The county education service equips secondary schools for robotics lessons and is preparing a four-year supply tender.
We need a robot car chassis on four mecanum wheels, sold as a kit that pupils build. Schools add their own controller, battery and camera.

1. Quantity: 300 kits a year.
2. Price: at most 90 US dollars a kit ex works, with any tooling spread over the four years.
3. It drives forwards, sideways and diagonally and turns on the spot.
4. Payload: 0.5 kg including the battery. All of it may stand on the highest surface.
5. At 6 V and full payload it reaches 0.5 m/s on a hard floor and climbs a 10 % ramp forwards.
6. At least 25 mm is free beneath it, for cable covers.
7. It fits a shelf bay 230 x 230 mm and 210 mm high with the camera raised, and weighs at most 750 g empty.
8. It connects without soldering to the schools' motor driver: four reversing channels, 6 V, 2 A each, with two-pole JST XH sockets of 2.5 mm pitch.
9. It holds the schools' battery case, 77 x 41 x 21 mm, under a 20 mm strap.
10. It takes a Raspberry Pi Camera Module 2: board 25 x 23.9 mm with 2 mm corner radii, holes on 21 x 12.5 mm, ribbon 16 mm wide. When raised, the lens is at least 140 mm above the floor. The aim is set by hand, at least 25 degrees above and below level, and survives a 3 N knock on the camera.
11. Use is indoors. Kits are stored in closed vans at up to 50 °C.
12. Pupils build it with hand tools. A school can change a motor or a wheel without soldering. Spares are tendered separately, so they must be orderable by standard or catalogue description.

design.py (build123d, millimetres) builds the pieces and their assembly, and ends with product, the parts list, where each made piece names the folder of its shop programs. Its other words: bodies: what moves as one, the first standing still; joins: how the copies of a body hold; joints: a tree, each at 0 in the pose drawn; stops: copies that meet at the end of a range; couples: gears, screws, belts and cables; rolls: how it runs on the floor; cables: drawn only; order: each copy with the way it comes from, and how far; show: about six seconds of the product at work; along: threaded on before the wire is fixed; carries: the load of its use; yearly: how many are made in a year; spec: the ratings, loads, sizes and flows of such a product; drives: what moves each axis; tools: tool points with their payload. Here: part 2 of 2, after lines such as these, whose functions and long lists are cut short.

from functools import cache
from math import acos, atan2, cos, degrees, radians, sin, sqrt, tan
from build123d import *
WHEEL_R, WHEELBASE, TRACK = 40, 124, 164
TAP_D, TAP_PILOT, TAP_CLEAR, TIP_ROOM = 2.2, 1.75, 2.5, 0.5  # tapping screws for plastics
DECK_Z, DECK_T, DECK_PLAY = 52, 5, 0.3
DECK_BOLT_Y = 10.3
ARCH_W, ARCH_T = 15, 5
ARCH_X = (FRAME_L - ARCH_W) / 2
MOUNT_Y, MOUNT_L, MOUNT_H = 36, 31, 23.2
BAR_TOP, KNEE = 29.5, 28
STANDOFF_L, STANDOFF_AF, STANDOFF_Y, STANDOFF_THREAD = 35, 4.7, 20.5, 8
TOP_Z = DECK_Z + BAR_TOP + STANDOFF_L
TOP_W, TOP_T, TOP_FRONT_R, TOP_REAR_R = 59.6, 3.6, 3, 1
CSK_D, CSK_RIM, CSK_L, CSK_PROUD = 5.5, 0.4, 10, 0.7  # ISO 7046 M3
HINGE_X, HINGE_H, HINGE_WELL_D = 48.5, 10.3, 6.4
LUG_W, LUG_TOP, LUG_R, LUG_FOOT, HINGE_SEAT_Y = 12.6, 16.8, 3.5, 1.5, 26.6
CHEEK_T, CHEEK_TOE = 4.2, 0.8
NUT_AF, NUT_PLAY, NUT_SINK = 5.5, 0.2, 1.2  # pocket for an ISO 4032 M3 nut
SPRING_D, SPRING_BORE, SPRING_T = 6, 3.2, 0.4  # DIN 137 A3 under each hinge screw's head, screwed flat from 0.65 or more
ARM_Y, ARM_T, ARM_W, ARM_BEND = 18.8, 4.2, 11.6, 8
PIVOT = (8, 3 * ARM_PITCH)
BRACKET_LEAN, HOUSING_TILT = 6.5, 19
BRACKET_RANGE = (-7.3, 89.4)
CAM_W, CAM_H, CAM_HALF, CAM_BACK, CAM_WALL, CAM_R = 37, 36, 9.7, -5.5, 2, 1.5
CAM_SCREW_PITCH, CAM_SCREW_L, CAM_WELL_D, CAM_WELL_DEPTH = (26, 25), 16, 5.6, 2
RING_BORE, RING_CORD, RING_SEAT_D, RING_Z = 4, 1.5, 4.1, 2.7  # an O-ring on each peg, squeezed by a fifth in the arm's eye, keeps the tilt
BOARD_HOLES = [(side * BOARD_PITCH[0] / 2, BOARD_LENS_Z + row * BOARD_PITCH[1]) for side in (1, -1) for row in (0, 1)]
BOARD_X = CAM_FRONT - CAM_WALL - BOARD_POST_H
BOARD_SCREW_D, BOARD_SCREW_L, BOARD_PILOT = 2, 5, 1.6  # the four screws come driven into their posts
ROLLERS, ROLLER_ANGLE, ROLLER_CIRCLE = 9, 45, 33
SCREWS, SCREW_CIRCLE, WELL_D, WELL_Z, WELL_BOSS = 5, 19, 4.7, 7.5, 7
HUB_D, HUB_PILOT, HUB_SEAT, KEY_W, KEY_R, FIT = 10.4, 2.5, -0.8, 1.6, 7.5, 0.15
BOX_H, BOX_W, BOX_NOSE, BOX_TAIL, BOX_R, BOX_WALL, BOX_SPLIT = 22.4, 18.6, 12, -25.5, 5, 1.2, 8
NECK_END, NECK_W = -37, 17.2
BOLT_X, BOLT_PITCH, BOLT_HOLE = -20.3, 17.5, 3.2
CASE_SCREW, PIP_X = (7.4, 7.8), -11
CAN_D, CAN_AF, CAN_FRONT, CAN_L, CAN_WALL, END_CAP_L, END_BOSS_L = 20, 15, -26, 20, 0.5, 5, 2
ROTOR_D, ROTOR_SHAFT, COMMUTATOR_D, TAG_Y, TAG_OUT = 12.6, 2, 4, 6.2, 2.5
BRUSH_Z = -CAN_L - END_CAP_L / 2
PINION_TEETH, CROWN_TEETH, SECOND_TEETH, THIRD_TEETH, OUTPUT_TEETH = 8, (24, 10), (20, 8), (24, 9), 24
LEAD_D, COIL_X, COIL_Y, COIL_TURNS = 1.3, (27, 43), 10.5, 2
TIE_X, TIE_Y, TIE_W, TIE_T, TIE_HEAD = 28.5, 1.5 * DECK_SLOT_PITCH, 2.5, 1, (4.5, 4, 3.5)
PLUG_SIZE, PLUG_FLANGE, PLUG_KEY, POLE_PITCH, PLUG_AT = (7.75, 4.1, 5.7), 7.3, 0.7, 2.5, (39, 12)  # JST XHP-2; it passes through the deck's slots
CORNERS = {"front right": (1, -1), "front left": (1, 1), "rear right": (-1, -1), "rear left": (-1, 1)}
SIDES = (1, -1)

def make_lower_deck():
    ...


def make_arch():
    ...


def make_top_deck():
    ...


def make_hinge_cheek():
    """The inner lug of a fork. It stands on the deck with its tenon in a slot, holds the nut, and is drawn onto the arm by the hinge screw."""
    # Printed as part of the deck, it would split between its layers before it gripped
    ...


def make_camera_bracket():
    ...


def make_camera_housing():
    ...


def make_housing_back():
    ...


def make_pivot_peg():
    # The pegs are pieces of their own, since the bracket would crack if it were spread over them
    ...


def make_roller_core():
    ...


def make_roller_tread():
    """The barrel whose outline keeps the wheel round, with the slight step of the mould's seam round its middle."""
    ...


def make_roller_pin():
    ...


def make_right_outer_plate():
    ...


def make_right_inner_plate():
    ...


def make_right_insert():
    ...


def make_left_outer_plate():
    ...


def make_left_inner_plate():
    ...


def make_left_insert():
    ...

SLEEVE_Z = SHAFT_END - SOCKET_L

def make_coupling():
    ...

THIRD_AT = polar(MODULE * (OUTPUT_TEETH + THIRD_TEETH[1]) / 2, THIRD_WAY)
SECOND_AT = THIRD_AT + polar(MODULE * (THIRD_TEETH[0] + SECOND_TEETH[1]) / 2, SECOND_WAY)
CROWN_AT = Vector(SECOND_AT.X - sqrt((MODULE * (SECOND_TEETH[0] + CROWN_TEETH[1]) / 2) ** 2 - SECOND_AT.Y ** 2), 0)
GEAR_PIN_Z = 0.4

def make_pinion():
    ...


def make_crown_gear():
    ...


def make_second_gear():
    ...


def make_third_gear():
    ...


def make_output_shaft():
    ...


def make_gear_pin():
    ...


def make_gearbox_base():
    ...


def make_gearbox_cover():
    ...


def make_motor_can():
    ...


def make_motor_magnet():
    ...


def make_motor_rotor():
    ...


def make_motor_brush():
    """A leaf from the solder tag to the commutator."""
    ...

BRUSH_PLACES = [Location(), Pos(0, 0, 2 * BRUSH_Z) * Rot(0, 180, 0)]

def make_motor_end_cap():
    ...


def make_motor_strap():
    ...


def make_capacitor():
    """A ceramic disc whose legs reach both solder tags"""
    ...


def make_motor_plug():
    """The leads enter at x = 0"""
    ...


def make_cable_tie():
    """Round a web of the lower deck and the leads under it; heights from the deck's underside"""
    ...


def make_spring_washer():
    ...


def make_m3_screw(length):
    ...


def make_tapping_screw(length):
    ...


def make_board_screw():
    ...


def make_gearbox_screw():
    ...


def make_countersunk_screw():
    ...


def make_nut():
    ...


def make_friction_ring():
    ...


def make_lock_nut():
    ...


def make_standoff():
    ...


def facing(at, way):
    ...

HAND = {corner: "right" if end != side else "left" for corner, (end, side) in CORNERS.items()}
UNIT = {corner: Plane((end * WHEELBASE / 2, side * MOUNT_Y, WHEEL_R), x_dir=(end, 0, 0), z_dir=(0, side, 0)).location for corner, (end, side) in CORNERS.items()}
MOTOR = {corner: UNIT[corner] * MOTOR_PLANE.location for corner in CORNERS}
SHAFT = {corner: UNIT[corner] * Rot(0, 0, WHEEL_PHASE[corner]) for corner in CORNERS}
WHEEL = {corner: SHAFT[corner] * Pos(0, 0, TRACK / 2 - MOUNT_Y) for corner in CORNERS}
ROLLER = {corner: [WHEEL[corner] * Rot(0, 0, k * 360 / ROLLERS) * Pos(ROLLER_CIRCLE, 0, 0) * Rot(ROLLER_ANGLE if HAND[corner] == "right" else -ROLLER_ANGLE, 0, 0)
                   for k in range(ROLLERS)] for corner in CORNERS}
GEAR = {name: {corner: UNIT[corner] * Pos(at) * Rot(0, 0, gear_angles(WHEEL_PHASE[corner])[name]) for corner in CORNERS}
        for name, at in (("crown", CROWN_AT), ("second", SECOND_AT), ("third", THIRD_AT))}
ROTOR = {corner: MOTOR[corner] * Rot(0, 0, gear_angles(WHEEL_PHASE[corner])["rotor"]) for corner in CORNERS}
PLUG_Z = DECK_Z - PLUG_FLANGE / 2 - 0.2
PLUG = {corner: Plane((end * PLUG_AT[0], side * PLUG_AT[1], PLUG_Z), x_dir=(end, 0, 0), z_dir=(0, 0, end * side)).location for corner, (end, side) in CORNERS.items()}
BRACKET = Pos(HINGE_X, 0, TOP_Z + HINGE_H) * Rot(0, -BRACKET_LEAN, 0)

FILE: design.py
HOUSING = BRACKET * Pos(PIVOT[0], 0, PIVOT[1]) * Rot(0, BRACKET_LEAN - HOUSING_TILT, 0)
FLIP = Rot(180, 0, 0)


def wheels_of(hand):
    return [WHEEL[corner] for corner in CORNERS if HAND[corner] == hand]


if __name__ == "__main__":
    arch, standoff, nut, peg, coupling = make_arch(), make_standoff(), make_nut(), make_pivot_peg(), make_coupling()
    cheek, spring, lock_nut, tie, board_screw = make_hinge_cheek(), make_spring_washer(), make_lock_nut(), make_cable_tie(), make_board_screw()
    core, tread, pin = make_roller_core(), make_roller_tread(), make_roller_pin()
    right_outer, right_inner, right_insert = make_right_outer_plate(), make_right_inner_plate(), make_right_insert()
    left_outer, left_inner, left_insert = make_left_outer_plate(), make_left_inner_plate(), make_left_insert()
    base, cover, case_screw, strap, gear_pin = make_gearbox_base(), make_gearbox_cover(), make_gearbox_screw(), make_motor_strap(), make_gear_pin()
    pinion, crown, second, third, output = make_pinion(), make_crown_gear(), make_second_gear(), make_third_gear(), make_output_shaft()
    can, magnet, rotor, end_cap, brush = make_motor_can(), make_motor_magnet(), make_motor_rotor(), make_motor_end_cap(), make_motor_brush()
    capacitor, plug, top_screw, ring = make_capacitor(), make_motor_plug(), make_countersunk_screw(), make_friction_ring()
    standoff_screw, deck_screw, hinge_screw, motor_screw = (make_m3_screw(length) for length in (10, 16, 20, 30))
    housing_screw, plate_screw, wheel_screw = (make_tapping_screw(length) for length in (CAM_SCREW_L, 16, 25))
    units, motors, rollers = UNIT.values(), MOTOR.values(), [place for corner in CORNERS for place in ROLLER[corner]]
    posts = [Pos(end * ARCH_X, side * STANDOFF_Y, 0) for end, side in CORNERS.values()]
    deck_bolts = [Pos(end * ARCH_X, side * DECK_BOLT_Y, DECK_Z) for end, side in CORNERS.values()]
    motor_bolts = [unit * Pos(BOLT_X, side * BOLT_PITCH / 2, 0) for unit in units for side in SIDES]
    pivot_ends = [HOUSING * facing((0, side * CAM_W / 2, 0), (0, side, 0)) for side in SIDES]
    hinge_ends = [Plane((HINGE_X, 0, TOP_Z + HINGE_H), x_dir=(-side, 0, 0), z_dir=(0, side, 0)).location for side in SIDES]
    housing_screws = [facing((CAM_BACK + CAM_WELL_DEPTH, a * CAM_SCREW_PITCH[0] / 2, b * CAM_SCREW_PITCH[1] / 2), (-1, 0, 0)) for a in SIDES for b in SIDES]

    assembly = Compound(children=[
        Pos(0, 0, DECK_Z) * make_lower_deck(),  # Lower deck-1
        *[Rot(0, 0, turn) * Pos(ARCH_X, 0, DECK_Z) * arch for turn in (0, 180)],  # Arch
        *[place * Pos(0, 0, -ARCH_T) * FLIP * deck_screw for place in deck_bolts],  # Deck screw
        *[place * Pos(0, 0, DECK_T) * nut for place in deck_bolts],  # Deck nut
        *[place * Pos(0, 0, DECK_Z + BAR_TOP) * standoff for place in posts],  # Standoff
        *[place * Pos(0, 0, DECK_Z + BAR_TOP - ARCH_T) * FLIP * standoff_screw for place in posts],  # Standoff screw
        Pos(0, 0, TOP_Z) * make_top_deck(),  # Top deck-1
        *[place * Pos(0, 0, TOP_Z + TOP_T + CSK_PROUD) * top_screw for place in posts],  # Top screw
        BRACKET * make_camera_bracket(),  # Camera bracket-1
        *[place * Pos(0, 0, HINGE_SEAT_Y + SPRING_T) * hinge_screw for place in hinge_ends],  # Hinge screw
        *[place * Pos(0, 0, HINGE_SEAT_Y) * spring for place in hinge_ends],  # Spring washer
        *[place * Pos(0, -HINGE_H, ARM_Y) * Rot(0, 180, 0) * cheek for place in hinge_ends],  # Hinge cheek
        *[place * Pos(0, 0, ARM_Y - CHEEK_T + NUT_SINK) * FLIP * nut for place in hinge_ends],  # Hinge nut
        HOUSING * make_camera_housing(),  # Camera housing-1
        HOUSING * make_housing_back(),  # Housing back-1
        *[place * peg for place in pivot_ends],  # Pivot peg
        *[place * Pos(0, 0, RING_Z) * ring for place in pivot_ends],  # Friction ring
        *[HOUSING * place * housing_screw for place in housing_screws],  # Housing screw
        *[HOUSING * facing((BOARD_X, y, z), (-1, 0, 0)) * board_screw for y, z in BOARD_HOLES],  # Camera screw
        *[unit * base for unit in units],  # Gearbox base
        *[unit * cover for unit in units],  # Gearbox cover
        *[unit * Pos(CASE_SCREW[0], side * CASE_SCREW[1], BOX_W - 2) * case_screw for unit in units for side in SIDES],  # Gearbox screw
        *[unit * Pos(at.X, at.Y, GEAR_PIN_Z) * gear_pin for unit in units for at in (CROWN_AT, SECOND_AT, THIRD_AT)],  # Gear pin
        *[place * crown for place in GEAR["crown"].values()],  # Crown gear
        *[place * second for place in GEAR["second"].values()],  # Second gear
        *[place * third for place in GEAR["third"].values()],  # Third gear
        *[place * output for place in SHAFT.values()],  # Output shaft
        *[place * pinion for place in ROTOR.values()],  # Pinion
        *[place * rotor for place in ROTOR.values()],  # Motor rotor
        *[motor * can for motor in motors],  # Motor can
        *[motor * Rot(0, 0, turn) * magnet for motor in motors for turn in (0, 180)],  # Motor magnet
        *[motor * end_cap for motor in motors],  # Motor end cap
        *[motor * place * brush for motor in motors for place in BRUSH_PLACES],  # Motor brush
        *[unit * strap for unit in units],  # Motor strap
        *[motor * capacitor for motor in motors],  # Capacitor
        *[place * plug for place in PLUG.values()],  # Motor plug
        *[Pos(end * TIE_X, side * TIE_Y, DECK_Z) * Rot(0, 0, 90 - 90 * side) * tie for end, side in CORNERS.values()],  # Cable tie
        *[place * Pos(0, 0, BOX_W) * motor_screw for place in motor_bolts],  # Motor screw
        *[place * Pos(0, 0, -ARCH_T) * FLIP * lock_nut for place in motor_bolts],  # Motor nut
        *[place * Pos(0, 0, SLEEVE_Z) * coupling for place in SHAFT.values()],  # Coupling
        *[place * right_outer for place in wheels_of("right")],  # Right outer plate
        *[place * FLIP * right_inner for place in wheels_of("right")],  # Right inner plate
        *[place * right_insert for place in wheels_of("right")],  # Right insert
        *[place * left_outer for place in wheels_of("left")],  # Left outer plate
        *[place * FLIP * left_inner for place in wheels_of("left")],  # Left inner plate
        *[place * left_insert for place in wheels_of("left")],  # Left insert
        *[place * Rot(0, 0, k * 360 / SCREWS) * Pos(SCREW_CIRCLE, 0, -WELL_Z) * FLIP * plate_screw for place in WHEEL.values() for k in range(SCREWS)],  # Plate screw
        *[place * Pos(0, 0, HUB_SEAT) * wheel_screw for place in WHEEL.values()],  # Wheel screw
        *[place * pin for place in rollers],  # Roller pin
        *[place * core for place in rollers],  # Roller core
        *[place * tread for place in rollers],  # Roller tread
    ])


# ---------------------------------------------------------------- product

def made(name, material, finish):
    return {name: {"folder": name.lower().replace(" ", "_"), "material": material, "finish": finish}}


def of_unit(unit, name, material, finish, grams):
    return {name: {"bought": unit, "material": material, "finish": finish, "grams": grams}}


def thread(male, start, end):
    return {"male": male, "d": 3, "pitch": 0.5, "from": [0, 0, start], "to": [0, 0, end]}


def copies(name, index=0, each=1):
    """The index-th set of each copies of a piece."""
    return [f"{name}-{index * each + k + 1}" for k in range(each)]


def hinge(name, on, place, height=0, axis=None, **more):
    turn = Plane(place)
    return {"name": name, "type": "hinge", "on": on, "moves": name, "at": list(turn.origin + turn.z_dir * height), "axis": axis or list(turn.z_dir), **more}


def put(names, way, travel):
    return {"put": names, "from": list(way), "travel": travel}


WHITE, YELLOW, BLACK = "#f4f4f2 plastic", "#f7bd0c plastic", "#0d0d0f plastic"
pieces = {}
for name in ("Lower deck", "Arch", "Top deck", "Hinge cheek", "Camera bracket", "Camera housing", "Housing back", "Pivot peg"):
    pieces |= made(name, "PETG", WHITE)
# The wheels are catalogue items, like the motors: moulds of their own would never pay at this yearly number
WHEEL_UNIT = "80 mm mecanum wheel with nine rubber rollers, sold in sets of two left-hand and two right-hand wheels"
MECANUM_WHEEL = [  # name, material, finish, grams
    *[(f"{hand} {name}", "ABS", finish, grams) for hand in ("Right", "Left")
      for name, finish, grams in (("outer plate", YELLOW, 11.8), ("inner plate", YELLOW, 14.7), ("insert", BLACK, 5.7))],
    ("Plate screw", "steel", "zinc steel", 0.6), ("Roller pin", "steel", "zinc steel", 1.1), ("Roller core", "PA6", WHITE, 1.5), ("Roller tread", "TPE", "black rubber", 3)]
for part in MECANUM_WHEEL:
    pieces |= of_unit(WHEEL_UNIT, *part)
pieces |= of_unit("TT coupling supplied with the wheel, 5.4 x 3.7 double flat to 6.7 hexagon", "Coupling", "acetal (POM)", "grey plastic", 1.4)
MOTOR_UNIT = ("TT gear motor, 130-size DC motor with 48:1 gearbox, 3 to 9 V, 200 rpm and 1.5 A stalled at 6 V, "
              "with 100 nF suppression capacitor and 180 mm leads to a keyed JST XH plug")
GEAR_MOTOR = [  # name, copies in one unit, material, finish, grams; the rotor's steel and copper are one piece
    ("Gearbox base", 1, "ABS", "#f5d10f plastic", 2.9), ("Gearbox cover", 1, "ABS", "#f5d10f plastic", 3.4), ("Gearbox screw", 2, "steel", "zinc steel", 0.3),
    ("Gear pin", 3, "steel", "steel", 0.25), ("Crown gear", 1, "acetal (POM)", WHITE, 0.4), ("Second gear", 1, "acetal (POM)", WHITE, 0.3),
    ("Third gear", 1, "acetal (POM)", WHITE, 0.5), ("Output shaft", 1, "acetal (POM)", WHITE, 1), ("Pinion", 1, "acetal (POM)", WHITE, 0.05),
    ("Motor rotor", 1, "steel", "copper", 8), ("Motor can", 1, "steel", "steel", 5.5), ("Motor magnet", 2, "ferrite", "dark grey plastic", 2.4),
    ("Motor end cap", 1, "PA6", BLACK, 1.1), ("Motor brush", 2, "phosphor bronze", "brass", 0.07), ("Motor strap", 1, "PVC", "clear", 0.6),
    ("Capacitor", 1, "ceramic", "#c9772b plastic", 0.15), ("Motor plug", 1, "PA6", WHITE, 0.3)]
for name, _, *rest in GEAR_MOTOR:
    pieces |= of_unit(MOTOR_UNIT, name, *rest)
pieces |= {
    "Deck screw": {"bought": "ISO7045 M3x16"}, "Standoff screw": {"bought": "ISO7045 M3x10"}, "Hinge screw": {"bought": "ISO7045 M3x20"},
    "Motor screw": {"bought": "ISO7045 M3x30"}, "Deck nut": {"bought": "ISO4032 M3"}, "Hinge nut": {"bought": "ISO4032 M3"}, "Motor nut": {"bought": "ISO10511 M3"},
    "Housing screw": {"bought": f"TAPPING {TAP_D}x{CAM_SCREW_L}"}, "Camera screw": {"bought": f"TAPPING {BOARD_SCREW_D}x{BOARD_SCREW_L}"},
    "Wheel screw": {"bought": "TAPPING 2.2x25"}, "Friction ring": {"bought": f"ORING {RING_BORE}x{RING_CORD}"},
    "Top screw": {"bought": f"countersunk cross-recessed screw ISO 7046 M3 x {CSK_L}", "material": "steel", "finish": "zinc steel", "grams": 0.6,
                  "threads": [thread(True, -1.7, -CSK_L)]},
    "Standoff": {"bought": "hexagon brass standoff M3 x 35, tapped at both ends", "material": "brass", "finish": "brass", "grams": 4.7,
                 "threads": [thread(False, 0, STANDOFF_THREAD), thread(False, STANDOFF_L, STANDOFF_L - STANDOFF_THREAD)]},
    "Spring washer": {"bought": "curved spring washer DIN 137 A3", "material": "spring steel", "finish": "zinc steel", "grams": 0.06},
    "Cable tie": {"bought": f"nylon cable tie {TIE_W} x 100", "material": "PA6", "finish": WHITE, "grams": 0.15},
}

bodies = {"frame": ["Lower deck-1"], "camera bracket": ["Camera bracket-1"],
          "camera housing": ["Camera housing-1", "Housing back-1", *copies("Pivot peg", 0, 2), *copies("Friction ring", 0, 2), *copies("Housing screw", 0, 4),
                             *copies("Camera screw", 0, 4)]}
joints = [hinge("camera bracket", "frame", BRACKET, axis=[0, -1, 0], range=list(BRACKET_RANGE), holds_by=["Hinge cheek-1", "Camera bracket-1"]),
          hinge("camera housing", "camera bracket", HOUSING, axis=[0, -1, 0], holds_by=["Friction ring-1", "Camera bracket-1"])]
joins = [[peg_copy, "Housing back-1", "glue"] for peg_copy in copies("Pivot peg", 0, 2)]
couples, drives, cables, rolling, wheel_steps, arch_steps = [], [], [], [], [], {1: [], -1: []}

for i, (corner, (end, side)) in enumerate(CORNERS.items()):
    n, wheel, out, inward = i + 1, f"{corner} wheel", (0, side, 0), (0, -side, 0)
    outer, inner, insert = (f"{HAND[corner].title()} {name}-{i // 2 + 1}" for name in ("outer plate", "inner plate", "insert"))
    pins, cores, treads = (copies(f"Roller {name}", i, ROLLERS) for name in ("pin", "core", "tread"))

    # The wheel and its nine free rollers
    hub = [outer, inner, insert, *copies("Plate screw", i, SCREWS), *pins]
    bodies[wheel] = [*hub, f"Coupling-{n}", f"Output shaft-{n}", f"Wheel screw-{n}"]
    joints.append(hinge(wheel, "frame", UNIT[corner], BOX_W, [0, 1, 0]))
    rolling.append([wheel, *treads])
    for k, place in enumerate(ROLLER[corner]):
        roller = f"{corner} roller {k + 1}"
        bodies[roller] = [cores[k], treads[k]]
        joints.append(hinge(roller, wheel, place))
    joins += [[f"Coupling-{n}", f"Output shaft-{n}", "press"], [f"Coupling-{n}", inner, "press"]]
    wheel_steps += [put([f"Coupling-{n}"], out, 15), put([*hub, *cores, *treads], out, 40), put([f"Wheel screw-{n}"], out, 45)]

    # The gear train, from the wheel back to the rotor
    driver, driver_copy = wheel, f"Output shaft-{n}"
    for name, height, ratio in (("third", 12, -OUTPUT_TEETH / THIRD_TEETH[1]), ("second", 10, -THIRD_TEETH[0] / SECOND_TEETH[1]), ("crown", 7, -SECOND_TEETH[0] / CROWN_TEETH[1])):
        gear, gear_copy = f"{corner} {name} gear", f"{name.title()} gear-{n}"
        bodies[gear] = [gear_copy]
        joints.append(hinge(gear, "frame", GEAR[name][corner], height, [0, 1, 0]))
        couples.append({"follows": gear, "drive": driver, "ratio": ratio, "between": [gear_copy, driver_copy]})
        driver, driver_copy = gear, gear_copy
    bodies[f"{corner} rotor"] = [f"Motor rotor-{n}", f"Pinion-{n}"]
    joints.append(hinge(f"{corner} rotor", "frame", MOTOR[corner]))
    couples.append({"follows": f"{corner} rotor", "drive": driver, "ratio": -side * CROWN_TEETH[0] / PINION_TEETH, "between": [f"Pinion-{n}", driver_copy]})
    # Stall torque and unloaded speed at 6 V; the lasting torque is an estimate
    drives.append({"joint": wheel, "by": [f"Motor can-{n}", f"Motor rotor-{n}"], "rated": 0.03, "peak": 0.078, "speed": 1200, "brake": False})
    joins.append([f"Cable tie-{n}", "Lower deck-1", "tie"])
    arch_steps[end] += [put([copy for name, each, *_ in GEAR_MOTOR for copy in copies(name, i, each)], (0, 0, -1), 30),
                        put(copies("Motor screw", i, 2), out, 35), put(copies("Motor nut", i, 2), inward, 10),
                        put([f"Standoff screw-{n}"], (0, 0, -1), 45), put([f"Standoff-{n}"], (0, 0, 1), 20)]

    # Two leads, one above the other, from the solder tags through the tie, twice round the coil and into the plug
    tag_x, tag_y = WHEELBASE / 2 + CAN_FRONT + BRUSH_Z, MOUNT_Y + (NECK_W - CAN_AF) / 2 - TAG_OUT
    for pole, colour in zip(SIDES, ("red", "black")):
        z = DECK_Z - LEAD_D + pole * LEAD_D / 2
        way = [((tag_x, tag_y, WHEEL_R + pole * TAG_Y), (0, -1))]
        for turn in range(COIL_TURNS):
            r = TIE_Y - COIL_Y + (1 - turn) * LEAD_D
            way += [((COIL_X[0], COIL_Y + r, z), (1, 0)), ((COIL_X[1], COIL_Y + r, z), (1, 0)), ((COIL_X[1] + r, COIL_Y, z), (0, -1)),
                    ((COIL_X[1], COIL_Y - r, z), (-1, 0)), ((COIL_X[0], COIL_Y - r, z), (-1, 0)), ((COIL_X[0] - r + LEAD_D / 2, COIL_Y - LEAD_D / 2, z), (0, 1))]
        way += [((COIL_X[0], TIE_Y - LEAD_D, z), (1, 0)), ((TIE_X + TIE_W / 2, TIE_Y - LEAD_D, z), (1, 0)), ((*PLUG_AT, PLUG_Z + pole * POLE_PITCH / 2), (1, 0))]
        cables.append({"d": LEAD_D, "finish": f"{colour} plastic",
                       "through": [["frame", [end * x, side * y, height], [end * u, side * v, 0]] for (x, y, height), (u, v) in way]})

peg_steps, hinge_steps = [], []
for n, side in enumerate(SIDES, 1):
    peg_steps += [{"group": f"peg {n}", "steps": [{"put": [f"Pivot peg-{n}"]}, put([f"Friction ring-{n}"], (0, -side, 0), 12)]}, put([f"@peg {n}"], (0, side, 0), 15)]
    hinge_steps += [put([f"Hinge nut-{n}"], (0, -side, 0), 9),
                    {"group": f"hinge screw {n}", "steps": [{"put": [f"Hinge screw-{n}"]}, put([f"Spring washer-{n}"], (0, -side, 0), 22)]},
                    put([f"@hinge screw {n}"], (0, side, 0), 25)]

order = [{"put": ["Lower deck-1"]}]
for k, (end, name) in enumerate(((1, "front axle"), (-1, "rear axle"))):
    order += [{"group": name, "steps": [{"put": [f"Arch-{k + 1}"]}, *arch_steps[end]]}, put([f"@{name}"], (end, 0, 0), 70)]
order += [
    put(copies("Deck screw", 0, 4), (0, 0, -1), 25), put(copies("Deck nut", 0, 4), (0, 0, 1), 8),
    {"put": copies("Cable tie", 0, 4), "in_place": "tied"},
    put(["Top deck-1"], (0, 0, 1), 20), put(copies("Top screw", 0, 4), (0, 0, 1), 25), put(copies("Hinge cheek", 0, 2), (0, 0, 1), 10),
    {"group": "housing front", "steps": [{"put": ["Camera housing-1"]}, put(copies("Camera screw", 0, 4), -Plane(HOUSING).x_dir, 12)]},
    {"group": "camera mount", "steps": [
        {"put": ["Camera bracket-1"]}, put(["Housing back-1"], (0, 0, 1), 40), *peg_steps,
        put(["@housing front"], Plane(HOUSING).x_dir, 30), put(copies("Housing screw", 0, 4), -Plane(HOUSING).x_dir, 20)]},
    put(["@camera mount"], (0, 0, 1), 25),
    *hinge_steps, *wheel_steps]

sideways = {f"{corner} wheel": 360 if HAND[corner] == "right" else -360 for corner in CORNERS}
sideways |= {f"{corner} roller {k + 1}": 360 for corner in CORNERS for k in range(ROLLERS)}

product = {
    "name": "Mecanum wheel robot car chassis",
    "yearly": 300,
    "pieces": pieces,
    "bodies": bodies,
    "joins": joins,
    "joints": joints,
    "stops": [{"joint": "camera bracket", "at": BRACKET_RANGE[0], "between": ["Camera bracket-1", "Top screw-1"]},
              {"joint": "camera bracket", "at": BRACKET_RANGE[1], "between": ["Housing back-1", "Top deck-1"]}],
    "couples": couples,
    "drives": drives,
    # It also travels sideways and diagonally and spins on the spot, by its four wheel speeds
    "rolls": {"along": [1, 0, 0], "wheels": rolling},
    "tools": [{"on": "Top deck-1", "at": [0, 0, TOP_Z + TOP_T], "payload_kg": 0.5}],
    "carries": [{"on": ["Top deck-1"], "newtons": 5}],
    # The kit is sold without battery, controller or sensors, so its wiring ends at the four motor plugs. Uncoiled, the leads reach
    # up through the lower deck's slots to the XH sockets of the owner's driver, on either deck.
    # Motor rail: the owner's battery through its switch and fuse, 3 to 9 V, 6 V rated; 0.64 A unloaded, 6 A with all four motors stalled.
    # Front right, front left, rear right and rear left motor: one reversing channel each (stalled 1.5 A at 6 V, 2.3 A at 9 V), on plugs 1 to 4 (3 A),
    # then a red and a black lead of 0.25 mm2 to the two tags, with 100 nF across them. The motors come so wired; the ties keep any pull off the tags.
    "cables": cables,
    "order": order,
    "show": [{"move": {"roll": 200}, "seconds": 1.3}, {"move": {"camera housing": -30}, "seconds": 0.6},
             {"move": {"camera bracket": 55, "camera housing": -70}, "seconds": 0.9}, {"move": {"camera bracket": 0, "camera housing": 0}, "seconds": 0.9},
             {"move": {"roll": 0}, "seconds": 1.3}, {"move": sideways, "seconds": 1.5}],
    "spec": {"size": [200, 200, None], "grams": 629, "volts": 6},
}
